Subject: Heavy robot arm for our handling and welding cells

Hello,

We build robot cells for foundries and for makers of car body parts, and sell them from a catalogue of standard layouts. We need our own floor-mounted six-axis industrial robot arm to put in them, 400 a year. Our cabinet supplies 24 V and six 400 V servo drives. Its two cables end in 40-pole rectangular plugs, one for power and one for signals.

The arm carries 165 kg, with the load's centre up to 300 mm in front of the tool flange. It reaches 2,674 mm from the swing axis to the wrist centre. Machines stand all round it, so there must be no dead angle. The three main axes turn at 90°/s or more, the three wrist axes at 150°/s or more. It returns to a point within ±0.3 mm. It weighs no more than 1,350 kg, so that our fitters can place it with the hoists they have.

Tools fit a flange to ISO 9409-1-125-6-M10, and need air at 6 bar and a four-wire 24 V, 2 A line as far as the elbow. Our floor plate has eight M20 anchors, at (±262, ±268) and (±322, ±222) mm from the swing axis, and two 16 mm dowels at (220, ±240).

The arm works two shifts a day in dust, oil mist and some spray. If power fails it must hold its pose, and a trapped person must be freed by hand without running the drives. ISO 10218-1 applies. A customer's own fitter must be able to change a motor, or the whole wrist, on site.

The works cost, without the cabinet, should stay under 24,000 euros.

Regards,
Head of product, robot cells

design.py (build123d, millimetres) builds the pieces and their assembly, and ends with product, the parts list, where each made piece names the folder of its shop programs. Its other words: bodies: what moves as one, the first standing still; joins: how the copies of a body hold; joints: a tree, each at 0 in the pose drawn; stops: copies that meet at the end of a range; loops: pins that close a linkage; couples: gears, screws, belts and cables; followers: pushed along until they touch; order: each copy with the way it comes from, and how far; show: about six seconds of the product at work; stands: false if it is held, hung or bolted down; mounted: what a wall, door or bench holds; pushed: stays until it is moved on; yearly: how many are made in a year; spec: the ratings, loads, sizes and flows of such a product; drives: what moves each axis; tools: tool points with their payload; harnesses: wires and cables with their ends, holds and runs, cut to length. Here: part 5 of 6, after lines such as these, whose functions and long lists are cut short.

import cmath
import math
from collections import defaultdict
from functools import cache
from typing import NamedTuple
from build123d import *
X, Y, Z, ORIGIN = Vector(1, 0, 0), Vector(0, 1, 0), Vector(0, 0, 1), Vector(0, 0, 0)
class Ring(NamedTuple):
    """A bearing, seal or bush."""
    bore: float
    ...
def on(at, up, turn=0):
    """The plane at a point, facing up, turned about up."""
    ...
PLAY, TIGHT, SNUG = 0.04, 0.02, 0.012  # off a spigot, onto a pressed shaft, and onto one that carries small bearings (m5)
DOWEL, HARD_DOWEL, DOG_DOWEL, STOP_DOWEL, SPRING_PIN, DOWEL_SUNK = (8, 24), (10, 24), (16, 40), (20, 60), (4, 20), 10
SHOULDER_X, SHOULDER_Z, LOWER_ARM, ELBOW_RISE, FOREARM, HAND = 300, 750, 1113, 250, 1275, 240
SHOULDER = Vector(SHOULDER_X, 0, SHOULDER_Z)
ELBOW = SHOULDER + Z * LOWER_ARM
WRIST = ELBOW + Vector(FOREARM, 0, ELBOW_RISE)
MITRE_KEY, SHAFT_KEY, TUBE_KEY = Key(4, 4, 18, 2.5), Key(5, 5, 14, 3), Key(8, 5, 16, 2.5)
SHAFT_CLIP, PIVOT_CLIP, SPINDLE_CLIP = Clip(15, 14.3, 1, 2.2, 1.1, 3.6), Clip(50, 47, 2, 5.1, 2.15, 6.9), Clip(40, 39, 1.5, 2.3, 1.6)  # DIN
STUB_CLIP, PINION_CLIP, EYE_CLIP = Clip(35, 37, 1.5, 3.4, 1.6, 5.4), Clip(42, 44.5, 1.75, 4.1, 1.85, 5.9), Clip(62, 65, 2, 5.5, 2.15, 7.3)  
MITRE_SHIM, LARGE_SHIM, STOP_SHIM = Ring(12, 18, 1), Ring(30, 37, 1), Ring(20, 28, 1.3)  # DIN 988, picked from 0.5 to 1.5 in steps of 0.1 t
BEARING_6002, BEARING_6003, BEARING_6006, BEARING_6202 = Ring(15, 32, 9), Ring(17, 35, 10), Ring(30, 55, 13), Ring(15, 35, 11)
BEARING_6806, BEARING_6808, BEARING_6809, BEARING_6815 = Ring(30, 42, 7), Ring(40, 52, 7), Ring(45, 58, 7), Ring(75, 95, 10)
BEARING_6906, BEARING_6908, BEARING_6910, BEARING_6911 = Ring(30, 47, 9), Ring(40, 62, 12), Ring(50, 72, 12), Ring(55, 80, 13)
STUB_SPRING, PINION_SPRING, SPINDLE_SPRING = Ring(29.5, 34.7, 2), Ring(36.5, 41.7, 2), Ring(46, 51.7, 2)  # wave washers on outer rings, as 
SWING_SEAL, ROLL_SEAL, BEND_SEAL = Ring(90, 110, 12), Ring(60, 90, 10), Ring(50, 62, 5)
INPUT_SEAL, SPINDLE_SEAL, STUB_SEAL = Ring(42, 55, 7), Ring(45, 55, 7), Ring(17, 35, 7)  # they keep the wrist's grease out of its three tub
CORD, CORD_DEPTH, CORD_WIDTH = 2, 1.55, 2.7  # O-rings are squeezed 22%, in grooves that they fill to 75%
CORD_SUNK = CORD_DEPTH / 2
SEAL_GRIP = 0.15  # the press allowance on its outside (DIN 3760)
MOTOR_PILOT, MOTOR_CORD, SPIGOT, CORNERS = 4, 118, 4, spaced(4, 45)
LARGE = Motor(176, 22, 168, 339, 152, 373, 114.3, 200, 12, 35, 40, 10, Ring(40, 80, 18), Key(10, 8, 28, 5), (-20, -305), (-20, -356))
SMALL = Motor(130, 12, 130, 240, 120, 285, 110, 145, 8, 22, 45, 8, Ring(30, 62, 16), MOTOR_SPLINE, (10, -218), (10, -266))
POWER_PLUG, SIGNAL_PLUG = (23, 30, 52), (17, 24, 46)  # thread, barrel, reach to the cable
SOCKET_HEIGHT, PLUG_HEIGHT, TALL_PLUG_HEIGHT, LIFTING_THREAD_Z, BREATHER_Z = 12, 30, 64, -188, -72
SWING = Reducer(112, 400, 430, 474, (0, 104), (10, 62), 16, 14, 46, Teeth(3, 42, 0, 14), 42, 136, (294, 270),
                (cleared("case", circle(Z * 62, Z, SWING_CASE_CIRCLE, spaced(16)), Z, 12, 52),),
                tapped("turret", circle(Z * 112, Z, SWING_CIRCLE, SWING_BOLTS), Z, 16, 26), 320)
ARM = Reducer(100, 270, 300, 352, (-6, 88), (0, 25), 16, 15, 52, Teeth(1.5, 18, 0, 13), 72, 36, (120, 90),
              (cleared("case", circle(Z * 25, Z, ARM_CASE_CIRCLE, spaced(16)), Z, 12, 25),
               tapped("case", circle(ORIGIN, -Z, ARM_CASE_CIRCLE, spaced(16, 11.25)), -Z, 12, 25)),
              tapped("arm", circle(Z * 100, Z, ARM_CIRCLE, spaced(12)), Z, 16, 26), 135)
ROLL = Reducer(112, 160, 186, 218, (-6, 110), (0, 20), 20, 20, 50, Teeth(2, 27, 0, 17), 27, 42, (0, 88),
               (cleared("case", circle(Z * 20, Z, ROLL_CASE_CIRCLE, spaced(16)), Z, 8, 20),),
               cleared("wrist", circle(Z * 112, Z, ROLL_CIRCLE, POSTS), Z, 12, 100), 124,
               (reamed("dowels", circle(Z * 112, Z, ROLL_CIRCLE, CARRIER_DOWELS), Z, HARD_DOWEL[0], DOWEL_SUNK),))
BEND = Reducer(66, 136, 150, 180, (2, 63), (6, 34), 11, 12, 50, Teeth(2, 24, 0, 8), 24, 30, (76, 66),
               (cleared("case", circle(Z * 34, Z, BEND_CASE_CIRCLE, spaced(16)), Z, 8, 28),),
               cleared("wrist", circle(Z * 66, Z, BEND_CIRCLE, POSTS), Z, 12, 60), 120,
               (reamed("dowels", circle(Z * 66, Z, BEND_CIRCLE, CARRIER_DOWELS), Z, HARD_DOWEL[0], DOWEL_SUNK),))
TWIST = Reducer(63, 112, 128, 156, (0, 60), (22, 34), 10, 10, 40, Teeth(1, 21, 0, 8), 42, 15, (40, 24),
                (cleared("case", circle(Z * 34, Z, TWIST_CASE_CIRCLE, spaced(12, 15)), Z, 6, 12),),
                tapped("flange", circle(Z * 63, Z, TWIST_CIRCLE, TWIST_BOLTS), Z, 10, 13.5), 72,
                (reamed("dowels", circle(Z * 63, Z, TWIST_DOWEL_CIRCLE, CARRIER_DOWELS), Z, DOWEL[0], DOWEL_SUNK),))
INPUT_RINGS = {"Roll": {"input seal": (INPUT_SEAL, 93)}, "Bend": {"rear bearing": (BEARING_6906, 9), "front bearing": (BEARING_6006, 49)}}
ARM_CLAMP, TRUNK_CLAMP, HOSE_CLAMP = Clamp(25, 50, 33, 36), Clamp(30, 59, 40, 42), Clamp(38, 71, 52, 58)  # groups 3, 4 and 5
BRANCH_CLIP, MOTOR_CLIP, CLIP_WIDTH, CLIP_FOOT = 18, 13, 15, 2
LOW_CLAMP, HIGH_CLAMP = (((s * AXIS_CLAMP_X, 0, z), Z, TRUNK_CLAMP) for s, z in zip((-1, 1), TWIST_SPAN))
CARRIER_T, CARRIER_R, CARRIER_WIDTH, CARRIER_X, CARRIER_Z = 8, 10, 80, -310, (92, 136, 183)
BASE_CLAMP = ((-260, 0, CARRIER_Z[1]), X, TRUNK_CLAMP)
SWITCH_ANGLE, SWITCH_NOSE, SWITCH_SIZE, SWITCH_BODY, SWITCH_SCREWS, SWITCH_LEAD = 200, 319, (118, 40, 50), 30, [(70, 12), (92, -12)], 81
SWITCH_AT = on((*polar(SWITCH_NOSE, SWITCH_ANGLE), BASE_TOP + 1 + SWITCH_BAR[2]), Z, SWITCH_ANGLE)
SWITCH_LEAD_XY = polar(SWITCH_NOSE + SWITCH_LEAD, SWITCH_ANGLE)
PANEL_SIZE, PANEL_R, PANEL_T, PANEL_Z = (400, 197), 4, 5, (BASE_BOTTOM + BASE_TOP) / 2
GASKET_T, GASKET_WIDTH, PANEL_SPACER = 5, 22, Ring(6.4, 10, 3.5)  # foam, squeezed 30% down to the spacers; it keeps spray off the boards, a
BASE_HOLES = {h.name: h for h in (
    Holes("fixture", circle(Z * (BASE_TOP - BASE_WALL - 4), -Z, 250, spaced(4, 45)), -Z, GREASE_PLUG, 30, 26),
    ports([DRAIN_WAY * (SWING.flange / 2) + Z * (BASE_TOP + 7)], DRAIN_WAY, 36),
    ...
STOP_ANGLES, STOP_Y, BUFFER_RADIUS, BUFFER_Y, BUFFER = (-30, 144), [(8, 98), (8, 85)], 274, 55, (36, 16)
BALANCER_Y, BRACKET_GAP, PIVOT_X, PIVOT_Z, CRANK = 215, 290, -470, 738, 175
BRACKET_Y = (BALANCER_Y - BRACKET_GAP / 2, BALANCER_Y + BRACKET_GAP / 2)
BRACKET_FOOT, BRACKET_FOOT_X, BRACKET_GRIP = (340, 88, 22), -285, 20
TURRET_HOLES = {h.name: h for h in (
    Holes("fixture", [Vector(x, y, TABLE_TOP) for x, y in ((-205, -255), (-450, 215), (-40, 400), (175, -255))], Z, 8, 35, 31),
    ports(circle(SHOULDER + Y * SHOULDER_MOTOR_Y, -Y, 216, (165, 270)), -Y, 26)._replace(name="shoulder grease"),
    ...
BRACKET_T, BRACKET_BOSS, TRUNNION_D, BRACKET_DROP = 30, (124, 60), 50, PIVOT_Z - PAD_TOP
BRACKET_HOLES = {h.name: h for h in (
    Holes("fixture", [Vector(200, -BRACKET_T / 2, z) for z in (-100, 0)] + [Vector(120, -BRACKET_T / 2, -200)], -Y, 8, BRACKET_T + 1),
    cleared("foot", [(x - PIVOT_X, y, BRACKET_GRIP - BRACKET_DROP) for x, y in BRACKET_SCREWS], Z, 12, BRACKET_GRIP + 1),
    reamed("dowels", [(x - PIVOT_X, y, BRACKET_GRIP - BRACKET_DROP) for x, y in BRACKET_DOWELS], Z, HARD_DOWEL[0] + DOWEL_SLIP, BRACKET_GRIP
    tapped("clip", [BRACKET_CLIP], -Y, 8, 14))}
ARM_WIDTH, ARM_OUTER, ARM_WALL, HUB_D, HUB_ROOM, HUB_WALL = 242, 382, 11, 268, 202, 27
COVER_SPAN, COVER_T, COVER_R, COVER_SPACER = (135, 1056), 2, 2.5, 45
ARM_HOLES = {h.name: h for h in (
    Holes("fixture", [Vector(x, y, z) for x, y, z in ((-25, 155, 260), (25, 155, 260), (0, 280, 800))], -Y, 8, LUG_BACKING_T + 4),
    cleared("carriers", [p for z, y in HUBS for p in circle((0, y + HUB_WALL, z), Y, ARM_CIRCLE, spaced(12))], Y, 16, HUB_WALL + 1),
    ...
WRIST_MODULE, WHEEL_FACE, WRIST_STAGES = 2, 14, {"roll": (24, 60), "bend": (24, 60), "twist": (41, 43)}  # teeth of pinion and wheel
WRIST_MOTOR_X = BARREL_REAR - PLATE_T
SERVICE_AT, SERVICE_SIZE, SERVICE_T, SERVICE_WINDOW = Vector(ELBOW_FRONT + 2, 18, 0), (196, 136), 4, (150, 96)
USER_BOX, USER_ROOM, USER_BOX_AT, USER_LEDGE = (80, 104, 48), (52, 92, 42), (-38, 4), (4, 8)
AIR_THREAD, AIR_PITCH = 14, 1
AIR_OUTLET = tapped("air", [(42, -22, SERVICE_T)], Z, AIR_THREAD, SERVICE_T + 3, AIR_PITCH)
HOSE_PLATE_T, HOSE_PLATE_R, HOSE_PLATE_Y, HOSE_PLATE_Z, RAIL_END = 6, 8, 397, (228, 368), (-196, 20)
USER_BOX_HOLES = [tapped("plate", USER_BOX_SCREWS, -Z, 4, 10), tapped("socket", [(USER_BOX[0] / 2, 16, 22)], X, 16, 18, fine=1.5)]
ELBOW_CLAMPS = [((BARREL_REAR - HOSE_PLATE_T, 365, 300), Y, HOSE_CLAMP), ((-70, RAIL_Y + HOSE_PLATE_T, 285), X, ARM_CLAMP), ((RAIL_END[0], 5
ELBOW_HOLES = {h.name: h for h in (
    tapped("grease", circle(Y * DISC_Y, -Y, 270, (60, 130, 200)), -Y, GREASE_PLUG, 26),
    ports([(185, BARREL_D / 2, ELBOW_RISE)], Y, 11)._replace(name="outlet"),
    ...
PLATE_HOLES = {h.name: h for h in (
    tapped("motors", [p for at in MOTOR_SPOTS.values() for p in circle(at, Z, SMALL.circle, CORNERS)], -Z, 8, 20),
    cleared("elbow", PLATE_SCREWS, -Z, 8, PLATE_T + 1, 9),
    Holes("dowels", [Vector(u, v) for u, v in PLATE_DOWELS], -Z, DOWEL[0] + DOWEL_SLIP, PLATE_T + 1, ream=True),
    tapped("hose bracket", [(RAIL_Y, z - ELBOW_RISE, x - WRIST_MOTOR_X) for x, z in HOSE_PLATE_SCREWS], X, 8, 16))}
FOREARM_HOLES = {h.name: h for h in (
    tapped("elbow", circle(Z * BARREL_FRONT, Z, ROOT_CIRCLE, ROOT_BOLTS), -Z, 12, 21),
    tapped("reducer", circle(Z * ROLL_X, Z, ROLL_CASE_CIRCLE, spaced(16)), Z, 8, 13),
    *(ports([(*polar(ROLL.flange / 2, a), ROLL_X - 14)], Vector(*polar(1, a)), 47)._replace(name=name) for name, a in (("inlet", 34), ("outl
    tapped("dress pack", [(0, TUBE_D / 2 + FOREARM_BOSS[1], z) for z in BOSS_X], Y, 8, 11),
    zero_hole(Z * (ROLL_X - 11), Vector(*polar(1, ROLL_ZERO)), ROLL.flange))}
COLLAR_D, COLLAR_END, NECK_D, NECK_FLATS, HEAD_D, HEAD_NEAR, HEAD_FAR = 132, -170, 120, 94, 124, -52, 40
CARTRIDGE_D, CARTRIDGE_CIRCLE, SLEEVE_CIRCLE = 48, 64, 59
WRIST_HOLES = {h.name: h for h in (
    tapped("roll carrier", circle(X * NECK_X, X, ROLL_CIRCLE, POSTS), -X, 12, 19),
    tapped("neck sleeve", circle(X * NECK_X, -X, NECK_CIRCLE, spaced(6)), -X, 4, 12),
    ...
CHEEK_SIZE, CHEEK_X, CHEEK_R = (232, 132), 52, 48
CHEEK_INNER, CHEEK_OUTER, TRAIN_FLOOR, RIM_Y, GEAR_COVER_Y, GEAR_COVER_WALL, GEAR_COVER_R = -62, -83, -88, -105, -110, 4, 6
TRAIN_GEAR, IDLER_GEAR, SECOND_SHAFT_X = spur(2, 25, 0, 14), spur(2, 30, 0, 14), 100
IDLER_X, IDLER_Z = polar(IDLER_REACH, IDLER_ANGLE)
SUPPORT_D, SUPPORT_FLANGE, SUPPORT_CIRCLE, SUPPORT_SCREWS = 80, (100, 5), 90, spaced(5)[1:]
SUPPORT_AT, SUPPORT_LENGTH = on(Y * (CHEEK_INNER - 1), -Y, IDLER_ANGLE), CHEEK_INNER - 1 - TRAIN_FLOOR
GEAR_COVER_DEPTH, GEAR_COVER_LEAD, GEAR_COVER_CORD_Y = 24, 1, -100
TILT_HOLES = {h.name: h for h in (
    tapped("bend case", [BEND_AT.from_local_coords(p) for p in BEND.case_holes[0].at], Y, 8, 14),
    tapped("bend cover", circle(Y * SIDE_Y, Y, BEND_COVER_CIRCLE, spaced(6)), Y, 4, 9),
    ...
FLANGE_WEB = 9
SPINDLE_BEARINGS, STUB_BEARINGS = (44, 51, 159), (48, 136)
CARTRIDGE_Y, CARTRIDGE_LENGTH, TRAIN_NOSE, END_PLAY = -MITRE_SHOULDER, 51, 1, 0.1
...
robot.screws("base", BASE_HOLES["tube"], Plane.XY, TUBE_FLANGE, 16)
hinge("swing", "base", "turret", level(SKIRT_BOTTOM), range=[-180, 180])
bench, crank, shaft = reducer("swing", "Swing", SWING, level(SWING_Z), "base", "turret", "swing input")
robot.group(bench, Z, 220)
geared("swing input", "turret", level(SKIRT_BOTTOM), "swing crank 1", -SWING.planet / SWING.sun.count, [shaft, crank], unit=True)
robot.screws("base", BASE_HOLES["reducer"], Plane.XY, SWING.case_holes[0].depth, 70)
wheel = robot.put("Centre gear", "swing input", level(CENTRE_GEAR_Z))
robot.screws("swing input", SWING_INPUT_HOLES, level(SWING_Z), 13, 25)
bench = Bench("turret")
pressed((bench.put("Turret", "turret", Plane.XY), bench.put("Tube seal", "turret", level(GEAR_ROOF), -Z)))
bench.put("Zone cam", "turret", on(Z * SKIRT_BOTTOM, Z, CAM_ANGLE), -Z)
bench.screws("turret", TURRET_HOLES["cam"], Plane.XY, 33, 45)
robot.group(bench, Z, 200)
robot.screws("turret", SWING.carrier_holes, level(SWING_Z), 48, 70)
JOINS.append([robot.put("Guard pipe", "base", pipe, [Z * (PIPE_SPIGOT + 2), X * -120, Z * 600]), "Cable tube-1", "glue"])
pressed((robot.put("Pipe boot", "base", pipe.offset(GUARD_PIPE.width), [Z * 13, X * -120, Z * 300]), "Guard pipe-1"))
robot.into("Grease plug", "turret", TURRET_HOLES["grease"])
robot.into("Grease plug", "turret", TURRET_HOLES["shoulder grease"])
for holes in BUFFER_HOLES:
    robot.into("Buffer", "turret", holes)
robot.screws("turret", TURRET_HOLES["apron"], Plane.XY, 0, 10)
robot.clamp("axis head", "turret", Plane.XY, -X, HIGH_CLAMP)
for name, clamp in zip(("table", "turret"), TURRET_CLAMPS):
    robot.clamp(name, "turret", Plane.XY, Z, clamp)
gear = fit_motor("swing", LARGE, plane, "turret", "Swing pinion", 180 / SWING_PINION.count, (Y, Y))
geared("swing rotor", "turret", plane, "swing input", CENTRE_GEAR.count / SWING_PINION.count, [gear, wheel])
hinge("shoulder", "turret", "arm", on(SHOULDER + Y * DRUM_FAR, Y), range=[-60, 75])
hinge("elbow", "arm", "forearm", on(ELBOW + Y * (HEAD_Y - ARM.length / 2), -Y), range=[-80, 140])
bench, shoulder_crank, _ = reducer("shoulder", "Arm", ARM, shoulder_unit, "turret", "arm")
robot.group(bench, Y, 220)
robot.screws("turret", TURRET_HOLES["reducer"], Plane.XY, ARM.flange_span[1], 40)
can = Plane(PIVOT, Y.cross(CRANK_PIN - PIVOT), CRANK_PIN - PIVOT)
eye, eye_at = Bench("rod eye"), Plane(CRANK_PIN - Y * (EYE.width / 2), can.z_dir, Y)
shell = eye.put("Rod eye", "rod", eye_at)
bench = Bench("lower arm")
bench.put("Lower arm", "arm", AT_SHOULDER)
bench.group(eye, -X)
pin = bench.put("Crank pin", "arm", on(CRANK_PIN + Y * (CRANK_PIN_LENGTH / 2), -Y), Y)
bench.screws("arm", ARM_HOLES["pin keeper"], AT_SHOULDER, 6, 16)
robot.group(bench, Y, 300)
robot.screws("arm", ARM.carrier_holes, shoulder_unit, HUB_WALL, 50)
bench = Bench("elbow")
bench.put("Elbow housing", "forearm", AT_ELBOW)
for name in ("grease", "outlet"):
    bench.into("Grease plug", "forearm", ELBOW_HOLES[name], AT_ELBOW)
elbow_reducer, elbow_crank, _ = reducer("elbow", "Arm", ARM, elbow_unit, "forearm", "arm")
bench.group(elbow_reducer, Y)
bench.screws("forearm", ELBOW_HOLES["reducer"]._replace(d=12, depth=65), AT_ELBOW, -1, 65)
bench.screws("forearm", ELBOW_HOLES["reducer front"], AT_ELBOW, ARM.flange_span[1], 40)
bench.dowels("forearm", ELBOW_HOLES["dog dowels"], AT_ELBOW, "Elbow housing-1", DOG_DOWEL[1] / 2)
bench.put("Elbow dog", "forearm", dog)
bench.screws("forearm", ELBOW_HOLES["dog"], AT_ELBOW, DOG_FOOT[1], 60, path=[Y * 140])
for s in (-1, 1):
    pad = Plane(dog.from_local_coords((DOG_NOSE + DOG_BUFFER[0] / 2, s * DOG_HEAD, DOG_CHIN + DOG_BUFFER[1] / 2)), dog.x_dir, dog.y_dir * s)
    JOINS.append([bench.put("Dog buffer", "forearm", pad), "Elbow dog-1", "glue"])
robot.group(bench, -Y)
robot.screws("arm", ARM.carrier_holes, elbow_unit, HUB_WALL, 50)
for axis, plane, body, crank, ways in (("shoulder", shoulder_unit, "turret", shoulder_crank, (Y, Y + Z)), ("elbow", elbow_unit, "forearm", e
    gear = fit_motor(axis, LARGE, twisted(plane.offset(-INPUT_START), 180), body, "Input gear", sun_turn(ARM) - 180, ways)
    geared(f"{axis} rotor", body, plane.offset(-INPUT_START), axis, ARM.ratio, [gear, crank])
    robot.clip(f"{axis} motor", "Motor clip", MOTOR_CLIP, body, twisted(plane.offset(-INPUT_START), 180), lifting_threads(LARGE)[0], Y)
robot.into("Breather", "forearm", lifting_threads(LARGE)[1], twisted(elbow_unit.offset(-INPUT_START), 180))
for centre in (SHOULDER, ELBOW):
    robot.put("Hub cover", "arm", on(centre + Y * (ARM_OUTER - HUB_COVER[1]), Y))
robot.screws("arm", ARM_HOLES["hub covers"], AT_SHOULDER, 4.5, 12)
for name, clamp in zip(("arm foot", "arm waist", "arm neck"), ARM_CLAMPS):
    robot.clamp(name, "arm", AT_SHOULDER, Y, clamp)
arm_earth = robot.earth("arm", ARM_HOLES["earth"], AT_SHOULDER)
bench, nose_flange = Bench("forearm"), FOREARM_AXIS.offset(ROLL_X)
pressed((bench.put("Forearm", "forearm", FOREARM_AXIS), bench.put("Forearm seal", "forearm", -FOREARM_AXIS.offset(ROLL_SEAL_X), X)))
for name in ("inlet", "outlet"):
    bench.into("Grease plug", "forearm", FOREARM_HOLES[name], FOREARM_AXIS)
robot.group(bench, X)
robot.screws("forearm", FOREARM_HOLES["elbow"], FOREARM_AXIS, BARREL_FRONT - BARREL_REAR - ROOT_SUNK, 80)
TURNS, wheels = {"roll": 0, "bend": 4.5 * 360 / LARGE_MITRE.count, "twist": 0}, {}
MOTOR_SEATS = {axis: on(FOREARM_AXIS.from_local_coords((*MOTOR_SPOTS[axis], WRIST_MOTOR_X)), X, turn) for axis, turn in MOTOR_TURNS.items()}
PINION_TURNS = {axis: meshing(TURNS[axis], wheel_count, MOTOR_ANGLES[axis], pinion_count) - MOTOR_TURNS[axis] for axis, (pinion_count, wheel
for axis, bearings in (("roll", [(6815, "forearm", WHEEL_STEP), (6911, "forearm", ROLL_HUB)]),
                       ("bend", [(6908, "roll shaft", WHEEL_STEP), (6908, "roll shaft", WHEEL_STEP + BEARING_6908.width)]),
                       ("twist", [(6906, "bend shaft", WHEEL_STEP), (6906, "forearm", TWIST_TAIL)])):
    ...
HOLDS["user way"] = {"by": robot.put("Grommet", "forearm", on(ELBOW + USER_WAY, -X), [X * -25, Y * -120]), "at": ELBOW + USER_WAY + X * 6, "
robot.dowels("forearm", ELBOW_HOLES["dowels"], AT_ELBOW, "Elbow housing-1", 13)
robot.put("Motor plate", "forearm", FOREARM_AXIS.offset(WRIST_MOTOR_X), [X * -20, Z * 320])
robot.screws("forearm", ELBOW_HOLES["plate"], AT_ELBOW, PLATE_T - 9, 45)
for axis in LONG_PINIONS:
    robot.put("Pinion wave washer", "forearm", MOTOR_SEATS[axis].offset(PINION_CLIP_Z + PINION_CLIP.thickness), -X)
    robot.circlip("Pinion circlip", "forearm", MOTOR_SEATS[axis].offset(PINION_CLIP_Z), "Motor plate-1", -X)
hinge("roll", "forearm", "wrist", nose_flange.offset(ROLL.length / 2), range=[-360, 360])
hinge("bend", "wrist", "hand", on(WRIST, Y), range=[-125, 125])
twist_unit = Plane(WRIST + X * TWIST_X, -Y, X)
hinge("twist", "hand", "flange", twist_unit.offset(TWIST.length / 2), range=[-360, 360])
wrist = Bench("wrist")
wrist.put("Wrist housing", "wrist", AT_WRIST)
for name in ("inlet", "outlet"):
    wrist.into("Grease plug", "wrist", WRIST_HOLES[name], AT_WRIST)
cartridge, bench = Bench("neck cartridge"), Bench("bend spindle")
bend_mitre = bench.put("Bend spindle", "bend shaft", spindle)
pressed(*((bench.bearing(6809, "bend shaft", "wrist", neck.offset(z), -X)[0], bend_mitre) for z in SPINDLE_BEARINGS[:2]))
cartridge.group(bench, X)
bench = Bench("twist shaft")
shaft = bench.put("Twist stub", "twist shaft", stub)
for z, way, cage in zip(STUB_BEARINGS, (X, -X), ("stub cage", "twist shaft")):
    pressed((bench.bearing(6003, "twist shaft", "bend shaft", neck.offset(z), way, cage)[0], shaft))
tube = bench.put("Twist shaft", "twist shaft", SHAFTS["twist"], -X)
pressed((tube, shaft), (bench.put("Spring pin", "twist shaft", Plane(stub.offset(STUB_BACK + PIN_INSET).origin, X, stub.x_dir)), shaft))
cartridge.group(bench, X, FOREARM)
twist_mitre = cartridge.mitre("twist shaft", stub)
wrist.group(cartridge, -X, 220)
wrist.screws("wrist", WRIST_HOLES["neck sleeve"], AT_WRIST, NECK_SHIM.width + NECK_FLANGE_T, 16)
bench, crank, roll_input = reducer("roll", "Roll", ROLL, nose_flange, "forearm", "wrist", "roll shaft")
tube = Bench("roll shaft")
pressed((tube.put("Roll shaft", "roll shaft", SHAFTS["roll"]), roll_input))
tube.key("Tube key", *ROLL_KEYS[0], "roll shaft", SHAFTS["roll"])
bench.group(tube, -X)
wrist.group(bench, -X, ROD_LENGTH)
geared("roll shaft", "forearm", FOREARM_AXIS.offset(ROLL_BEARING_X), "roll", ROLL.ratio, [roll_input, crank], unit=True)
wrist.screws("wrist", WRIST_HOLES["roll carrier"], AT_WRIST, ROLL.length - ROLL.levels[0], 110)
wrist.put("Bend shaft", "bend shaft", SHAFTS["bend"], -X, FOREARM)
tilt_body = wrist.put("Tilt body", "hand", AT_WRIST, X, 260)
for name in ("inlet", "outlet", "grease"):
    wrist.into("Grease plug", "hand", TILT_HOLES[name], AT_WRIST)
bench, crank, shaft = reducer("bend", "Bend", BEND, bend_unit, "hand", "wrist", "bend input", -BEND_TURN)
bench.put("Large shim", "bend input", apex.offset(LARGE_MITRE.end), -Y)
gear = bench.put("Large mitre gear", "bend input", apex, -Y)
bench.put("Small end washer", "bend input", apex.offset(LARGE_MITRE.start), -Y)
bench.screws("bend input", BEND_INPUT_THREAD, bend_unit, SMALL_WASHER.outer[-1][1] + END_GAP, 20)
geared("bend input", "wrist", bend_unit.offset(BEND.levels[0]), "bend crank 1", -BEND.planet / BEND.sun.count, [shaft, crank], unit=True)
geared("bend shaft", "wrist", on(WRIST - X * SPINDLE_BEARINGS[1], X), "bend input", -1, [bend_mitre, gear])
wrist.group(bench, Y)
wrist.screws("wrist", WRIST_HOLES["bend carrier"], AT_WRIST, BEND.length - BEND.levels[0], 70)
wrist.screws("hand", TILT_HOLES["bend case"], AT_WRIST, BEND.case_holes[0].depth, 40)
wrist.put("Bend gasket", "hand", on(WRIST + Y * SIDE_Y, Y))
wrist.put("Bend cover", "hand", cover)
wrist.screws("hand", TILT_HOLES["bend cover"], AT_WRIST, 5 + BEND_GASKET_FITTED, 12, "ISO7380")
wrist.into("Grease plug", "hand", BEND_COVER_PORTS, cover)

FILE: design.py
def fit_cross_shaft(body, cartridge, owner, apex, holes, grip):
    """A cartridge with two bearings, a shaft and its mitre gear; apex faces -y. Gives the mitre gear and the shaft."""
    bench, inside, seat = Bench(body), Bench(f"{body} and bearing"), on(apex.origin + Y * CARTRIDGE_Y, -Y)
    bench.put(cartridge, owner, seat)
    shaft = inside.put("Cross shaft", body, apex)
    pressed((inside.bearing(6002, body, owner, seat, Y)[0], shaft))
    bench.group(inside, Y)
    pressed((bench.bearing(6002, body, owner, seat.offset(CARTRIDGE_LENGTH - BEARING_6002.width), -Y)[0], shaft))
    bench.key("Shaft key", *CROSS_KEYS[1], body, apex)
    mitre = bench.mitre(body, apex)
    wrist.group(bench, -Y)
    wrist.screws(owner, holes, AT_WRIST, grip, 12)
    return mitre, shaft


# Wrist: the gear train of axis 6
first_apex, second_apex = Plane(WRIST, -X, -Y), on(WRIST + X * SECOND_SHAFT_X, -Y, SECOND_SHAFT_TURN)
wrist.put("Trunnion O-ring", "wrist", first_apex.offset(-HEAD_NEAR - CORD_SUNK))
first_mitre, first_shaft = fit_cross_shaft("cross shaft", "Wrist trunnion", "wrist", first_apex, WRIST_HOLES["trunnion"], 4)
support, bench = Plane(AT_WRIST.location * SUPPORT_AT.location), Bench("bend support")
shell = bench.put("Support sleeve", "hand", support)
seal = bench.put("Trunnion seal", "hand", -support.offset(SUPPORT_LIP + BEND_SEAL.width), -Y)
pressed((seal, shell), (bench.bearing(6910, "wrist", "hand", support.offset(SUPPORT_BEARING_Z), -Y)[1], shell))
bench.put("Support O-ring", "hand", support.offset(SUPPORT_CORD_Z + CORD_WIDTH / 2), Y)
wrist.group(bench, -Y)
wrist.screws("hand", TILT_HOLES["support"], AT_WRIST, SUPPORT_FLANGE[1], 12)
wrist.circlip("Pivot circlip", "wrist", support.offset(SUPPORT_CLIP_Z), "Wrist trunnion-1")
second_mitre, second_shaft = fit_cross_shaft("second shaft", "Bearing sleeve", "hand", second_apex, TILT_HOLES["sleeve"], 3.5)
idler_axis = on(WRIST + Vector(IDLER_X, TRAIN_FLOOR, IDLER_Z), -Y, IDLER_TURN)
pin, bench = wrist.put("Idler pin", "hand", idler_axis), Bench("idler")
idler = bench.put("Idler gear", "idler", idler_axis.offset(TRAIN_NOSE))
inner, outer = bench.bearing(6202, "hand", "idler", idler_axis.offset(IDLER_SEAT), -Y)
wrist.group(bench, -Y)
wrist.circlip("Shaft circlip", "hand", idler_axis.offset(IDLER_CLIP_Z), pin)
first_gear, second_gear = (wrist.put("Train gear", body, apex.offset(TRAIN_NOSE - TRAIN_FLOOR)) for body, apex in (("cross shaft", first_apex), ("second shaft", second_apex)))
pressed((pin, tilt_body), (inner, pin), (outer, idler), (first_gear, first_shaft), (second_gear, second_shaft))
for body, apex, shaft in (("cross shaft", first_apex, first_shaft), ("second shaft", second_apex, second_shaft)):
    wrist.circlip("Shaft circlip", body, apex.offset(TRAIN_CLIP_Z), shaft)
wrist.put("Gear cover seal", "hand", on(WRIST + Vector(CHEEK_X, GEAR_COVER_CORD_Y - CORD_WIDTH / 2, 0), -Y))
wrist.put("Gear cover", "hand", on(WRIST + Vector(CHEEK_X, CHEEK_OUTER, 0), -Y))
for name in ("cover top", "cover bottom"):
    wrist.screws("hand", TILT_HOLES[name], AT_WRIST, 1.8, 10, "ISO7380")
bench, crank, shaft = reducer("twist", "Twist", TWIST, twist_unit, "hand", "flange", "twist input", TWIST_INPUT_TURN)
gear = bench.mitre("twist input", twisted(twist_unit, TWIST_INPUT_TURN).offset(TWIST_APEX))
wrist.group(bench, X)
wrist.screws("hand", TILT_HOLES["twist case"], AT_WRIST, TWIST.case_holes[0].depth, 25)
flange = wrist.put("Tool flange", "flange", on(WRIST + X * HAND, X))
wrist.screws("flange", TWIST.carrier_holes, twist_unit, FLANGE_WEB, 20)
pressed((wrist.put("Flange cap", "flange", on(WRIST + X * (HAND - 11), X)), flange))
geared("twist input", "hand", twist_unit.offset(TWIST.levels[0]), "twist", TWIST.ratio, [shaft, crank], unit=True)
geared("second shaft", "hand", second_apex.offset(-CHEEK_INNER), "twist input", -1, [second_mitre, gear])
geared("idler", "hand", idler_axis.offset(9), "second shaft", -TRAIN_GEAR.count / IDLER_GEAR.count, [idler, second_gear])
geared("cross shaft", "hand", first_apex.offset(-CHEEK_INNER), "idler", -IDLER_GEAR.count / TRAIN_GEAR.count, [first_gear, idler])
balls = on(WRIST - X * (STUB_BEARINGS[0] + BEARING_6003.width / 2), X)
geared("stub cage", "wrist", balls, "bend", -1, [twist_mitre, first_mitre])
geared("twist shaft", "stub cage", balls, "cross shaft", 1, [twist_mitre, first_mitre])
robot.group(wrist, X, 900)
holes = FOREARM_HOLES["reducer"]
for way, half in ((-Y, holes.at[4:12]), (Y, holes.at[12:] + holes.at[:4])):
    robot.screws("forearm", holes._replace(at=half), FOREARM_AXIS, ROLL.flange_span[1], 30, path=[X * 130, way * 200])

# Wrist motors
for axis, shares in (("roll", []), ("bend", ["roll"]), ("twist", ["roll", "stub cage"])):
    plane, (pinion_count, wheel_count) = MOTOR_SEATS[axis], WRIST_STAGES[axis]
    chain = [f"{axis} motor cage {k}" for k in range(1, len(shares) + 1)]
    gear = fit_motor(axis, SMALL, plane, "forearm", f"{axis.title()} pinion", PINION_TURNS[axis], (-X - Y * 1.2, -X - Y * 0.6) if axis == "roll" else (-Z, -Z), chain)
    for body, parent, drive in zip([*chain, f"{axis} rotor"], ["forearm", *chain], [*shares, f"{axis} shaft"]):
        geared(body, parent, plane.offset(motor_levels(SMALL)[0]), drive, -wheel_count / pinion_count, [gear, wheels[axis]])
robot.into("Grease nipple", "forearm", ELBOW_HOLES["fillers"], AT_ELBOW, 2)
robot.put("Hose bracket", "forearm", AT_ELBOW, Y)
robot.screws("forearm", PLATE_HOLES["hose bracket"], FOREARM_AXIS.offset(WRIST_MOTOR_X), HOSE_PLATE_T, 20)
for name, up, clamp in zip(("elbow", "rail", "rear"), (-X, Y, -X), ELBOW_CLAMPS):
    robot.clamp(name, "forearm", AT_ELBOW, up, clamp, HOSE_PLATE_T + 1)

# Balancer: with the lower arm upright, the empty cylinder is slung, screwed into its eye and locked. It is charged last, and vented before it comes off.
# The pivot shaft holds both brackets in line while they are screwed down and dowelled.
robot.into("Grease plug", "rod", EYE_HOLES[1], eye_at)
bench = Bench("cylinder")
bench.fit([copy_of("Balancer cylinder", "can", can), copy_of("Balancer rod", "rod", can)], None)
bench.put("Lock nut", "rod", can.offset(EYE_Z - EYE_SHANK[0] - LOCK_NUT_T))
robot.group(bench, -can.z_dir)
pivot, bench = on(PIVOT - Y * ((BRACKET_GAP + BRACKET_BOSS[1]) / 2), Y), Bench("pivot")
shaft = bench.put("Pivot shaft", "turret", pivot)
pressed((bench.put("Pivot head", "turret", pivot, -Y), shaft))
brackets, spacers = [on((PIVOT_X, y, PIVOT_Z), Z) for y in BRACKET_Y], [on(PIVOT + way * ((BRACKET_GAP - BRACKET_BOSS[1]) / 2), -way) for way in (-Y, Y)]
bench.put("Balancer bracket", "turret", brackets[0], Y, 380)
bench.put("Pivot spacer", "turret", spacers[0], Y, 380)
robot.group(bench, [Y * -202, X * -90, Z * 300])
robot.put("Pivot spacer", "turret", spacers[1], Y, 200)
robot.put("Balancer bracket", "turret", brackets[1], Y)
robot.circlip("Pivot circlip", "turret", pivot.offset(PIVOT_CLIP_Z), shaft)
robot.screws("turret", TURRET_HOLES["brackets"], Plane.XY, BRACKET_GRIP, 35)
robot.dowels("turret", TURRET_HOLES["bracket dowels"], Plane.XY, "Turret-1", path=[Z * 40])
robot.clip("bracket", "Branch clip", BRANCH_CLIP, "turret", brackets[0], BRACKET_HOLES["clip"], Z)
hinge("can", "turret", "can", on(PIVOT, Y))
# The crank pin moves the can and the rod: the rod uses 152 of its 180, and stays 5 and 23 off its ends.
JOINTS.append({"name": "rod", "type": "slide", "on": "can", "moves": "rod", "at": can.offset(CAN_SPAN[1]).origin, "axis": can.z_dir})

# The arm harness goes into the base on its carrier
bench = Bench("harness carrier")
bench.put("Harness carrier", "base", Plane.XY)
bench.clamp("axis foot", "base", Plane.XY, X, LOW_CLAMP, CARRIER_T)
bench.clamp("base", "base", Plane.XY, -Z, BASE_CLAMP, CARRIER_T)
robot.group(bench, -X, 560)
robot.screws("base", BASE_HOLES["harness carrier"], Plane.XY, CARRIER_T, 20, path=[X * -220])

# Panels and covers
plate, bench = on(ELBOW + SERVICE_AT, X), Bench("service plate")
user_box = Plane(plate.location * Pos(*USER_BOX_AT, SERVICE_T))
bench.put("Service plate", "forearm", plate)
bench.put("User box", "forearm", user_box)
bench.screws("forearm", USER_BOX_HOLES[0], user_box, SERVICE_T, 12)
bench.into("User socket", "forearm", USER_BOX_HOLES[1], user_box)
bench.into("Air fitting", "forearm", AIR_OUTLET, plate)
robot.group(bench, X)
robot.screws("forearm", ELBOW_HOLES["service plate"], AT_ELBOW, SERVICE_T, 12, "ISO7380")
bench = Bench("connector panel")
bench.put("Connector panel", "base", PANEL_AT)
SOCKETS = {}
for (kind, x), piece in zip(SOCKET_X.items(), ("Panel socket", "Signal socket")):
    SOCKETS[kind] = bench.put(piece, "base", Plane(PANEL_AT.location * Pos(x, 0)), -X)
    bench.screws("base", SOCKET_HOLES, Plane(PANEL_AT.location * Pos(x, 0)), PANEL_T, 12)
bench.into("Air fitting", "base", PANEL_HOLES["air"], PANEL_AT)
panel_earth = bench.earth("base", PANEL_HOLES["earth"], PANEL_AT)
bench.into("Board spacer", "base", PANEL_HOLES["boards"], PANEL_AT)
for name, y in BOARD_Y.items():
    bench.put(f"{name.title()} board", "base", Plane(PANEL_AT.location * Pos(0, y, PANEL_T + BOARD_SPACER)))
bench.screws("base", PANEL_HOLES["boards"], PANEL_AT, BOARD_SPACER + BOARD_T, 6)
robot.put("Panel gasket", "base", PANEL_AT.offset(PANEL_T), -X)
robot.into("Panel spacer", "base", BASE_HOLES["panel"])
robot.group(bench, -X)
robot.screws("base", BASE_HOLES["panel"], Plane.XY, PANEL_T + PANEL_SPACER.width, 16)
robot.put("Lid gasket", "base", PANEL_AT.offset(-LID_GASKET_T), -X)
robot.put("Panel lid", "base", PANEL_AT, -X)
robot.into("Thumb screw", "base", PANEL_HOLES["lid"], PANEL_AT, LID_SIZE[2])
robot.into("Cover spacer", "arm", ARM_HOLES["cable cover"], AT_SHOULDER)
robot.put("Cable cover", "arm", Plane(SHOULDER + Y * ARM_OUTER, X, Z), Y)
robot.screws("arm", ARM_HOLES["cable cover"], AT_SHOULDER, COVER_SPACER + COVER_T, 12, "ISO7380")

# The cabinet holds the six drivers, the brake outputs, the stop circuit and its contactors; its two cables end at the panel sockets.
#   400 V from the drivers: 10 A to each motor of axes 1 to 3 (2.5 mm2), 5 A to each of axes 4 to 6 (1 mm2), three times that for a second, by the power socket and the arm harness
#   24 V, 5.7 A from the cabinet: six brakes of 1.2 A or 0.7 A, each from a relay contact or, behind the cabinet's key switch and a 6.3 A fuse, from two buttons, by the power socket, the brake link, the brake board and the arm harness
#   5 V, 0.8 A from the drivers, and 3.6 V from the cell on the encoder board: six encoders, by the signal socket, the encoder link, that board and the arm harness
#   24 V, 0.1 A: the zone switch, by its lead to a safety input; 24 V, 2 A: the tool, by the user cable
#   Earth: a wire of its own to each motor, and so to turret and elbow, to the panel, the base and the lower arm. The screens are earthed at the panel and in the plugs


def on_socket(kind, first, count):
    """Wires in the back of a panel socket, from its pin `first` onward."""
    pins = [PANEL_AT.from_local_coords((SOCKET_X[kind] + u, v, SOCKET_INSERT)) for u, v in SOCKET_PINS[first:first + count]]
    return {"on": SOCKETS[kind], "by": "ferrule", "keyed": "pins for power, female contacts for signals", "at": sum(pins, ORIGIN) / count, "out": X,
            "pins": {str(k): p for k, p in enumerate(pins, 1)}}


def run(*via, cover="sleeve"):
    return {"via": list(via), **({"cover": cover} if cover else {})}


AXES = ["swing", "shoulder", "elbow", "roll", "bend", "twist"]
M23 = {"U": 1, "V": 2, "PE": 3, "+": 4, "-": 5, "W": 6}  # the 5+PE power insert: its third contact is the leading earth, bonded to the shell
ENDS = {**PLUGS, "motors": on_socket("power", 0, 25), "arm earth": {**arm_earth, "out": -Z}, "tool": on_socket("signal", 25, 4), "brakes": {"board": "Brake board-1", "ref": "J2"},
        **{f"encoder {k}": {"board": "Encoder board-1", "ref": f"J{k}", "keyed": "by a numbered sleeve and its length"} for k in range(1, 7)},
        "air in": {"on": "Air fitting-2", "by": "fitting", "at": PANEL_AT.from_local_coords(PANEL_HOLES["air"].at[0] + Z * FITTING_HEIGHT), "out": X},
        "air out": {"on": "Air fitting-1", "by": "fitting", "at": plate.from_local_coords(AIR_OUTLET.at[0] - Z * FITTING_STUD), "out": -X},
        "user": {"on": "User socket-1", "by": "spring", "at": user_box.from_local_coords(USER_BOX_HOLES[1].at[0] - X * USER_STUD), "out": -Y}}
WIRES = [["PE", "motors.25", "arm earth.1", "2.5 mm2 green-yellow flex"]]
CABLES = [{"kind": "PU hose 6x4", "d": 6, "from": "air in", "to": "air out"},
          {"kind": "4x0.25 screened robot cable", "d": 5.2, "from": "tool", "to": "user",
           "cores": [[net, str(k), str(k), colour, 2] for k, (net, colour) in enumerate((("TOOL24V", "brown"), ("TOOL_IN", "white"), ("TOOL0V", "blue"), ("TOOL_OUT", "black")), 1)]}]
for k, axis in enumerate(AXES, 1):
    size, amps, brake_amps = (2.5, 10, 1.2) if k <= 3 else (1, 5, 0.7)
    WIRES += [[f"{phase}{k}", f"motors.{4 * k - 4 + pin}", f"{axis} power.{M23[phase]}", f"{size} mm2 black flex 600 V", amps] for pin, phase in enumerate("UVW", 1)]
    WIRES += [["PE", f"motors.{4 * k}", f"{axis} power.{M23['PE']}", f"{size} mm2 green-yellow flex 600 V"],
              [f"BRAKE{k}", f"brakes.{k}", f"{axis} power.{M23['+']}", "0.5 mm2 red flex 600 V", brake_amps],
              ["0V", f"brakes.{k + 6}", f"{axis} power.{M23['-']}", "0.5 mm2 blue flex 600 V", brake_amps]]
    cores = zip(("+5V", "GND", f"DATA{k}_A", f"DATA{k}_B", "VBAT", "GND", "SCREEN"), ("red", "black", "green", "yellow", "orange", "grey", "drain"))
    CABLES.append({"kind": "6x0.25 screened robot cable", "d": 6.1, "from": f"encoder {k}", "to": f"{axis} signal",
                   "cores": [[net, str(pin), str(pin), colour, 0.13] for pin, (net, colour) in enumerate(cores, 1)]})

# The runs to the connector panel let it come 80 off the base, for a hand at its plugs.
RUNS = [run("motors", 420, "base"), run("brakes", 370, "base"), run("tool", 385, "base", cover=None), run("air in", 390, "base", cover=None),
        *(run(f"encoder {k}", 375, "base", cover=None) for k in range(1, 7)),
        # axis 1: wires and cables hang in a loose sleeve between two clamps on the axis, clear of cable tube and guard pipe, and twist 275 degrees a metre
        run("base", 335, (-165, 0, 80), (-65, 0, 32), "axis foot", cover="braid"),
        run("axis foot", 690, "axis head"),
        run("axis head", 670, (-35, 55, 872), (-62, 112, 780), (-50, 120, 520), "table", cover="braid"),
        run("table", 600, (-90, 295, 440), (-130, 230, 480), (-90, 150, 480), (-90, 30, 520), "bracket"),
        run("bracket", 255, (-150, -20, 720), "swing power"), run("bracket", 290, (-150, -10, 760), "swing signal", cover=None),
        run("bracket", 585, (-110, -10, 740), (-30, -62, 780), (45, -80, 780), (120, -95, 770), "shoulder motor"),
        run("shoulder motor", 72, "shoulder power"), run("shoulder motor", 155, "shoulder signal", cover=None),
        # axes 2 and 3: bent across the axis, in conduit
        run("table", 280, (-42, 330, 430), (-10, 395, 433), "turret", cover="braid"),
        run("turret", 625, (230, 410, 490), (295, 406, 680), "arm foot", cover="grey conduit 29"),
        run("arm foot", 428, "arm waist", cover="braid"), run("arm waist", 396, "arm neck", cover="braid"), run("arm waist", 160, "arm earth", cover=None),
        run("arm neck", 575, (350, 430, 1898), (425, 465, 2058), (420, 440, 2148), "elbow", cover="grey conduit 29"),
        run("elbow", 305, (370, 235, 2153), "rail", cover="braid"), run("rail", 260, (105, 185, 2143), "rear", cover="braid"),
        run("rear", 270, (65, 0, 2088), (90, 5, 2023), "roll power"), run("rear", 240, (60, 5, 2098), (50, 30, 2033), "roll signal", cover=None),
        run("rear", 335, (90, -100, 2088), (160, -175, 2078), "bend power"), run("rear", 290, (85, -70, 2098), (120, -150, 2073), "bend signal", cover=None),
        run("rear", 405, (90, -50, 2018), (150, -130, 1938), "twist power"), run("rear", 385, (75, -50, 2028), (105, -125, 1938), "twist signal", cover=None),
        run("rear", 420, (75, -10, 2038), (130, 20, 1908), "elbow motor"),
        run("elbow motor", 135, (170, -125, 1808), "elbow power"), run("elbow motor", 245, (185, -150, 1798), (170, -200, 1748), "elbow signal", cover=None),
        run("rear", 550, (90, -30, 2018), (200, -70, 1960), "user way"),
        run("user way", 210, (520, -42, 1903), (562, -30, 1884), "user", cover=None), run("user way", 230, (490, 20, 1888), "air out", cover=None)]
BRAKE_LINK = ["0V", "BRAKE1", "BRAKE2", "BRAKE3", "+24V", "0V", "BRAKE4", "BRAKE5", "BRAKE6", "+24V"]
ENCODER_LINK = [*(f"DATA{k}_{line}" for k in range(1, 7) for line in "AB"), "+5V", "GND", "SCREEN", "SCREEN"]
HARNESSES = [
    {"name": "Arm", "after": "@harness carrier", "ends": ENDS, "runs": RUNS, "wires": WIRES, "cables": CABLES, "holds": HOLDS},
    {"name": "Brake link", "after": "Brake board-1", "runs": [run("socket", 135, "board")],
     "ends": {"socket": on_socket("power", 25, 10), "board": {"board": "Brake board-1", "ref": "J1"}},
     "wires": [[net, f"socket.{k}", f"board.{k}", "0.75 mm2 flex " + {"0V": "blue", "+24V": "red"}.get(net, "white"), 2.9] for k, net in enumerate(BRAKE_LINK, 1)]},
    {"name": "Encoder link", "after": "Brake board-1", "runs": [run("socket", 145, "board", cover="twisted")],
     "ends": {"socket": on_socket("signal", 0, len(ENCODER_LINK)), "board": {"board": "Encoder board-1", "ref": "J7"}},
     "wires": [[net, f"socket.{k}", f"board.{k}", f"0.25 mm2 {colour} flex", 0.8]
               for k, (net, colour) in enumerate(zip(ENCODER_LINK, ["green", "yellow"] * 6 + ["red", "black", "grey", "grey"]), 1)]},
    *({"name": name, "after": after, "runs": [["socket", length, "stud"]], "wires": [["PE", "socket.1", "stud.1", "2.5 mm2 green-yellow flex"]],
       "ends": {"socket": on_socket("power", pin, 1), "stud": {**end, "out": out}}}
      for name, after, end, out, pin, length in (("Panel bond", "Brake board-1", panel_earth, Z, 39, 75), ("Base bond", base_earth["on"], base_earth, Y, 36, 230))),
    {"name": "Zone switch lead", "after": "Zone switch-1", "runs": [{"via": ["switch", 490, (*SWITCH_LEAD_XY, 160), (-350, 0, 150), (-360, 115, 85), "socket"], "dressed": True}],
     "ends": {"switch": {"on": "Zone switch-1", "by": "lead", "at": SWITCH_AT.from_local_coords((SWITCH_LEAD, 0)), "out": -Z}, "socket": on_socket("signal", 35, 3)},
     "cables": [{"kind": "3x0.25 cable", "d": 4.2, "from": "switch", "to": "socket",
                 "cores": [[net, str(k), str(k), colour, 0.1] for k, (net, colour) in enumerate((("ZONE24V", "brown"), ("ZONE0V", "blue"), ("ZONE", "black")), 1)]}]}]


def copies(piece, shape):
    return [place * shape for place in PLACES[piece]]


if __name__ == "__main__":
    assembly = Compound(children=[
        *copies("Base", make_base()),  # Base
        *copies("Harness clamp", harness_clamp(TRUNK_CLAMP)),  # Harness clamp
        *copies("Grease plug", make_grease_plug()),  # Grease plug
        *copies("Earth lock washer", make_earth_lock_washer()),  # Earth lock washer
        *copies("Side plug", hexagon_fitting(16, 11, 21, 10)),  # Side plug
        *copies("Switch bar", make_switch_bar()),  # Switch bar
        *copies("Zone switch", make_zone_switch()),  # Zone switch
        *copies("Stop dowel", dowel(STOP_DOWEL, SNUG)),  # Stop dowel
        *copies("Stop pin", make_stop_pin()),  # Stop pin
        *copies("Stop shim", plain_ring(STOP_SHIM, 0.1)),  # Stop shim
        *copies("Tube O-ring", o_ring(SWING_SEAL.bore)),  # Tube O-ring
        *copies("Cable tube", make_cable_tube()),  # Cable tube
        *copies("Guard pipe", make_guard_pipe()),  # Guard pipe
        *copies("Pipe boot", make_pipe_boot()),  # Pipe boot
        *copies("Harness carrier", make_harness_carrier()),  # Harness carrier
        *copies("Swing reducer case", reducer_case(SWING)),  # Swing reducer case
        *copies("Swing reducer carrier", reducer_carrier(SWING)),  # Swing reducer carrier
        *copies("Swing reducer bearing", closed_ring(main_ring(SWING))),  # Swing reducer bearing
        *copies("Swing reducer seal", lip_seal(output_ring(SWING))),  # Swing reducer seal
        *copies("Swing reducer crank", reducer_crank(SWING)),  # Swing reducer crank
        *copies("Swing reducer disc", reducer_disc(SWING)),  # Swing reducer disc
        *copies("Swing reducer input", make_swing_input()),  # Swing reducer input
        *copies("Swing case O-ring", o_ring(SWING.body)),  # Swing case O-ring
        *copies("Swing carrier O-ring", o_ring(SWING.cord)),  # Swing carrier O-ring
        *copies("Centre gear", make_centre_gear()),  # Centre gear
        *copies("Turret", make_turret()),  # Turret
        *copies("Tube seal", lip_seal(SWING_SEAL, SEAL_GRIP)),  # Tube seal
        *copies("Zone cam", make_zone_cam()),  # Zone cam
        *copies("Buffer", buffer(*BUFFER)),  # Buffer
        *copies("Hose clamp", harness_clamp(HOSE_CLAMP)),  # Hose clamp
        *copies("Large motor frame", motor_frame(LARGE)),  # Large motor frame
        *copies("Large motor cap", motor_cap(LARGE)),  # Large motor cap
        *copies("Large motor stator", motor_stator(LARGE)),  # Large motor stator
        *copies("Large motor brake", motor_brake(LARGE)),  # Large motor brake
        *copies("Large motor encoder", make_encoder()),  # Large motor encoder
        *copies("Large motor seal", lip_seal(Ring(LARGE.bearing.bore, LARGE.bearing.bore + 15, 7))),  # Large motor seal
        *copies("Large motor bearing", closed_ring(LARGE.bearing, TIGHT)),  # Large motor bearing
        *copies("Large motor rotor", motor_rotor(LARGE)),  # Large motor rotor
        *copies("Motor O-ring", o_ring(MOTOR_CORD)),  # Motor O-ring
        *copies("Large motor key", parallel_key(LARGE.drive)),  # Large motor key
        *copies("Swing pinion", make_swing_pinion()),  # Swing pinion
        *copies("Large end washer", make_large_end_washer()),  # Large end washer
        *copies("Power plug", angled_plug(*POWER_PLUG)),  # Power plug
        *copies("Signal plug", angled_plug(*SIGNAL_PLUG)),  # Signal plug
        *copies("Arm reducer case", reducer_case(ARM)),  # Arm reducer case
        *copies("Arm reducer carrier", reducer_carrier(ARM)),  # Arm reducer carrier
        *copies("Arm reducer bearing", closed_ring(main_ring(ARM))),  # Arm reducer bearing
        *copies("Arm reducer seal", lip_seal(output_ring(ARM))),  # Arm reducer seal
        *copies("Arm reducer crank", reducer_crank(ARM)),  # Arm reducer crank
        *copies("Arm reducer disc", reducer_disc(ARM)),  # Arm reducer disc
        *copies("Arm case O-ring", o_ring(ARM.body)),  # Arm case O-ring
        *copies("Arm carrier O-ring", o_ring(ARM.cord)),  # Arm carrier O-ring
        *copies("Lower arm", make_lower_arm()),  # Lower arm
        *copies("Elbow housing", make_elbow_housing()),  # Elbow housing
        *copies("Elbow dog", make_elbow_dog()),  # Elbow dog
        *copies("Dog buffer", make_dog_buffer()),  # Dog buffer
        *copies("Dog dowel", dowel(DOG_DOWEL, SNUG)),  # Dog dowel
        *copies("Input gear", make_input_gear()),  # Input gear
        *copies("Motor clip", cable_clip(MOTOR_CLIP)),  # Motor clip
        *copies("Tall power plug", angled_plug(*POWER_PLUG, TALL_PLUG_HEIGHT)),  # Tall power plug
        *copies("Tall signal plug", angled_plug(*SIGNAL_PLUG, TALL_PLUG_HEIGHT)),  # Tall signal plug
        *copies("Breather", hexagon_fitting(8, 8, 15, 18, bore=3)),  # Breather
        *copies("Hub cover", make_hub_cover()),  # Hub cover
        *copies("Arm clamp", harness_clamp(ARM_CLAMP)),  # Arm clamp
        *copies("Forearm", make_forearm()),  # Forearm
        *copies("Forearm seal", lip_seal(ROLL_SEAL, SEAL_GRIP)),  # Forearm seal
        *copies("Wrist housing", make_wrist_housing()),  # Wrist housing
        *copies("Bearing 6906 inner", inner_ring(BEARING_6906)),  # Bearing 6906 inner
        *copies("Bearing 6906 outer", outer_ring(BEARING_6906)),  # Bearing 6906 outer
        *copies("Neck sleeve", make_neck_sleeve()),  # Neck sleeve
        *copies("Neck shim", make_neck_shim()),  # Neck shim
        *copies("Neck O-ring", o_ring(NECK_CORD)),  # Neck O-ring
        *copies("Roll reducer case", reducer_case(ROLL)),  # Roll reducer case
        *copies("Roll reducer carrier", reducer_carrier(ROLL, INPUT_RINGS["Roll"].values())),  # Roll reducer carrier
        *copies("Roll reducer input seal", lip_seal(INPUT_SEAL)),  # Roll reducer input seal
        *copies("Roll reducer bearing", closed_ring(main_ring(ROLL))),  # Roll reducer bearing
        *copies("Roll reducer seal", lip_seal(output_ring(ROLL))),  # Roll reducer seal
        *copies("Roll reducer crank", reducer_crank(ROLL)),  # Roll reducer crank
        *copies("Roll reducer disc", reducer_disc(ROLL)),  # Roll reducer disc
        *copies("Roll reducer input", make_roll_input()),  # Roll reducer input
        *copies("Roll case O-ring", o_ring(ROLL.body)),  # Roll case O-ring
        *copies("Roll carrier O-ring", o_ring(ROLL.cord)),  # Roll carrier O-ring
        *copies("Bend shaft", make_bend_shaft()),  # Bend shaft
        *copies("Bend spindle", make_bend_spindle()),  # Bend spindle
        *copies("Bearing 6809 inner", inner_ring(BEARING_6809)),  # Bearing 6809 inner
        *copies("Bearing 6809 outer", outer_ring(BEARING_6809)),  # Bearing 6809 outer
        *copies("Bearing 6808 inner", inner_ring(BEARING_6808)),  # Bearing 6808 inner
        *copies("Bearing 6808 outer", outer_ring(BEARING_6808)),  # Bearing 6808 outer
        *copies("Spindle seal", lip_seal(SPINDLE_SEAL, SEAL_GRIP)),  # Spindle seal
        *copies("Spindle wave washer", wave_washer(SPINDLE_SPRING)),  # Spindle wave washer
        *copies("Spindle snap ring", retaining_ring(SPINDLE_CLIP)),  # Spindle snap ring
        *copies("Large shim", plain_ring(LARGE_SHIM, 0.1)),  # Large shim
        *copies("Tube key", parallel_key(TUBE_KEY)),  # Tube key
        *copies("Large mitre gear", make_large_mitre_gear()),  # Large mitre gear
        *copies("Twist shaft", make_twist_shaft()),  # Twist shaft
        *copies("Twist stub", make_twist_stub()),  # Twist stub
        *copies("Spring pin", make_spring_pin()),  # Spring pin
        *copies("Bearing 6003 inner", inner_ring(BEARING_6003, balls=False)),  # Bearing 6003 inner
        *copies("Bearing 6003 cage", ball_cage(BEARING_6003)),  # Bearing 6003 cage
        *copies("Bearing 6003 outer", outer_ring(BEARING_6003)),  # Bearing 6003 outer
        *copies("Stub wave washer", wave_washer(STUB_SPRING)),  # Stub wave washer
        *copies("Stub circlip", retaining_ring(STUB_CLIP)),  # Stub circlip
        *copies("Stub seal", lip_seal(STUB_SEAL, SEAL_GRIP)),  # Stub seal
        *copies("Shaft key", parallel_key(SHAFT_KEY)),  # Shaft key
        *copies("Mitre key", parallel_key(MITRE_KEY)),  # Mitre key
        *copies("Small mitre gear", make_small_mitre_gear()),  # Small mitre gear
        *copies("Shaft circlip", retaining_ring(SHAFT_CLIP)),  # Shaft circlip
        *copies("Mitre washer", make_mitre_washer()),  # Mitre washer
        *copies("Roll shaft", make_roll_shaft()),  # Roll shaft
        *copies("Tilt body", make_tilt_body()),  # Tilt body
        *copies("Bend reducer case", reducer_case(BEND)),  # Bend reducer case
        *copies("Bend reducer carrier", reducer_carrier(BEND, INPUT_RINGS["Bend"].values())),  # Bend reducer carrier
        *copies("Bend reducer rear bearing", closed_ring(BEARING_6906, TIGHT)),  # Bend reducer rear bearing
        *copies("Bend reducer front bearing", closed_ring(BEARING_6006, TIGHT)),  # Bend reducer front bearing
        *copies("Bend reducer bearing", closed_ring(main_ring(BEND))),  # Bend reducer bearing
        *copies("Bend reducer seal", lip_seal(output_ring(BEND))),  # Bend reducer seal
        *copies("Bend reducer crank", reducer_crank(BEND)),  # Bend reducer crank
        *copies("Bend reducer disc", reducer_disc(BEND)),  # Bend reducer disc
        *copies("Bend reducer input", make_bend_input()),  # Bend reducer input
        *copies("Bend case O-ring", o_ring(BEND.body)),  # Bend case O-ring
        *copies("Bend carrier O-ring", o_ring(BEND.cord)),  # Bend carrier O-ring
        *copies("Bend gasket", make_bend_gasket()),  # Bend gasket
        *copies("Bend cover", make_bend_cover()),  # Bend cover
        *copies("Trunnion O-ring", o_ring(CARTRIDGE_D)),  # Trunnion O-ring
        *copies("Wrist trunnion", make_wrist_trunnion()),  # Wrist trunnion
        *copies("Bearing 6002 inner", inner_ring(BEARING_6002)),  # Bearing 6002 inner
        *copies("Bearing 6002 outer", outer_ring(BEARING_6002)),  # Bearing 6002 outer
        *copies("Cross shaft", make_cross_shaft()),  # Cross shaft
        *copies("Small shim", plain_ring(MITRE_SHIM, 0.1)),  # Small shim
        *copies("Trunnion seal", lip_seal(BEND_SEAL, SEAL_GRIP)),  # Trunnion seal
        *copies("Support sleeve", make_support_sleeve()),  # Support sleeve
        *copies("Support O-ring", o_ring(SUPPORT_CORD)),  # Support O-ring
        *copies("Bearing 6910 inner", inner_ring(BEARING_6910)),  # Bearing 6910 inner
        *copies("Bearing 6910 outer", outer_ring(BEARING_6910)),  # Bearing 6910 outer
        *copies("Bearing sleeve", make_bearing_sleeve()),  # Bearing sleeve
        *copies("Idler pin", make_idler_pin()),  # Idler pin
        *copies("Idler gear", make_idler_gear()),  # Idler gear
        *copies("Bearing 6202 inner", inner_ring(BEARING_6202)),  # Bearing 6202 inner
        *copies("Bearing 6202 outer", outer_ring(BEARING_6202)),  # Bearing 6202 outer
        *copies("Train gear", make_train_gear()),  # Train gear
        *copies("Gear cover seal", make_gear_cover_seal()),  # Gear cover seal
        *copies("Gear cover", make_gear_cover()),  # Gear cover

        *copies("Twist reducer case", reducer_case(TWIST)),  # Twist reducer case
        *copies("Twist reducer carrier", reducer_carrier(TWIST)),  # Twist reducer carrier
        *copies("Twist reducer bearing", closed_ring(main_ring(TWIST))),  # Twist reducer bearing
        *copies("Twist reducer seal", lip_seal(output_ring(TWIST))),  # Twist reducer seal
        *copies("Twist reducer crank", reducer_crank(TWIST)),  # Twist reducer crank
        *copies("Twist reducer disc", reducer_disc(TWIST)),  # Twist reducer disc
        *copies("Twist reducer input", make_twist_input()),  # Twist reducer input
        *copies("Twist case O-ring", o_ring(TWIST.body)),  # Twist case O-ring
        *copies("Twist carrier O-ring", o_ring(TWIST.cord)),  # Twist carrier O-ring
        *copies("Tool flange", make_tool_flange()),  # Tool flange
        *copies("Flange cap", make_flange_cap()),  # Flange cap
        *copies("Bearing 6815 inner", inner_ring(BEARING_6815)),  # Bearing 6815 inner
        *copies("Bearing 6815 outer", outer_ring(BEARING_6815)),  # Bearing 6815 outer
        *copies("Bearing 6911 inner", inner_ring(BEARING_6911)),  # Bearing 6911 inner
        *copies("Bearing 6911 outer", outer_ring(BEARING_6911)),  # Bearing 6911 outer
        *copies("Roll wheel", make_roll_wheel()),  # Roll wheel
        *copies("Bearing 6908 inner", inner_ring(BEARING_6908)),  # Bearing 6908 inner
        *copies("Bearing 6908 outer", outer_ring(BEARING_6908)),  # Bearing 6908 outer
        *copies("Bearing 6806 inner", inner_ring(BEARING_6806)),  # Bearing 6806 inner
        *copies("Bearing 6806 outer", outer_ring(BEARING_6806)),  # Bearing 6806 outer
        *copies("Pinion wave washer", wave_washer(PINION_SPRING)),  # Pinion wave washer
        *copies("Pinion circlip", retaining_ring(PINION_CLIP)),  # Pinion circlip
        *copies("Bend wheel", make_bend_wheel()),  # Bend wheel
        *copies("Twist wheel", make_twist_wheel()),  # Twist wheel
        *copies("Grommet", make_grommet()),  # Grommet
        *copies("Dowel", dowel(DOWEL)),  # Dowel
        *copies("Hard dowel", dowel(HARD_DOWEL, SNUG)),  # Hard dowel
        *copies("Motor plate", make_motor_plate()),  # Motor plate
        *copies("Small motor frame", motor_frame(SMALL)),  # Small motor frame
        *copies("Small motor cap", motor_cap(SMALL)),  # Small motor cap
        *copies("Small motor stator", motor_stator(SMALL)),  # Small motor stator
        *copies("Small motor brake", motor_brake(SMALL)),  # Small motor brake
        *copies("Small motor encoder", make_encoder()),  # Small motor encoder
        *copies("Small motor seal", lip_seal(Ring(SMALL.bearing.bore, SMALL.bearing.bore + 15, 7))),  # Small motor seal
        *copies("Small motor bearing", closed_ring(SMALL.bearing, TIGHT)),  # Small motor bearing
        *copies("Small motor rotor", motor_rotor(SMALL)),  # Small motor rotor
        *copies("Roll pinion", make_roll_pinion()),  # Roll pinion
        *copies("Small end washer", make_small_end_washer()),  # Small end washer
        *copies("Bend pinion", make_bend_pinion()),  # Bend pinion
        *copies("Twist pinion", make_twist_pinion()),  # Twist pinion
        *copies("Grease nipple", hexagon_fitting(10, 14, 19, 18)),  # Grease nipple
        *copies("Hose bracket", make_hose_bracket()),  # Hose bracket
        *copies("Balancer bracket", make_balancer_bracket()),  # Balancer bracket
        *copies("Branch clip", cable_clip(BRANCH_CLIP)),  # Branch clip
        *copies("Balancer cylinder", make_balancer_cylinder()),  # Balancer cylinder
        *copies("Balancer rod", make_balancer_rod()),  # Balancer rod
        *copies("Rod eye", make_rod_eye()),  # Rod eye
        *copies("Bearing 2206 inner", make_eye_inner_ring()),  # Bearing 2206 inner
        *copies("Bearing 2206 outer", make_eye_outer_ring()),  # Bearing 2206 outer
        *copies("Eye circlip", retaining_ring(EYE_CLIP)),  # Eye circlip
        *copies("Eye spacer", make_eye_spacer()),  # Eye spacer
        *copies("Lock nut", make_lock_nut()),  # Lock nut
        *copies("Pivot spacer", make_pivot_spacer()),  # Pivot spacer
        *copies("Pivot shaft", make_pivot_shaft()),  # Pivot shaft
        *copies("Pivot head", make_pivot_head()),  # Pivot head
        *copies("Pivot circlip", retaining_ring(PIVOT_CLIP)),  # Pivot circlip
        *copies("Crank pin", make_crank_pin()),  # Crank pin
        *copies("Service plate", make_service_plate()),  # Service plate
        *copies("User box", make_user_box()),  # User box
        *copies("User socket", hexagon_fitting(16, USER_STUD, 20, 16)),  # User socket
        *copies("Air fitting", hexagon_fitting(AIR_THREAD, FITTING_STUD, 20, FITTING_HEIGHT, bore=4)),  # Air fitting
        *copies("Connector panel", make_connector_panel()),  # Connector panel
        *copies("Panel socket", panel_socket(pins=True)),  # Panel socket
        *copies("Signal socket", panel_socket(pins=False)),  # Signal socket
        *copies("Board spacer", hexagon_fitting(3, PANEL_T, 5.5, BOARD_SPACER, holes=BOARD_SPACER_HOLES)),  # Board spacer
        *copies("Encoder board", make_encoder_board()),  # Encoder board
        *copies("Brake board", make_brake_board()),  # Brake board
        *copies("Panel gasket", make_panel_gasket()),  # Panel gasket
        *copies("Panel spacer", plain_ring(PANEL_SPACER)),  # Panel spacer
        *copies("Lid gasket", make_lid_gasket()),  # Lid gasket
        *copies("Panel lid", make_panel_lid()),  # Panel lid
        *copies("Thumb screw", make_thumb_screw()),  # Thumb screw
        *copies("Cover spacer", hexagon_fitting(6, 10, 10, COVER_SPACER, holes=COVER_SPACER_HOLES)),  # Cover spacer
        *copies("Cable cover", make_cable_cover()),  # Cable cover
        *copies("Button screw M4x10", button_screw(4, 10)),  # Button screw M4x10
        *copies("Button screw M4x12", button_screw(4, 12)),  # Button screw M4x12
        *copies("Button screw M6x8", button_screw(6, 8)),  # Button screw M6x8
        *copies("Button screw M6x12", button_screw(6, 12)),  # Button screw M6x12
        *copies("Screw M3x6", cap_screw(3, 6)),  # Screw M3x6
        *copies("Screw M4x12", cap_screw(4, 12)),  # Screw M4x12
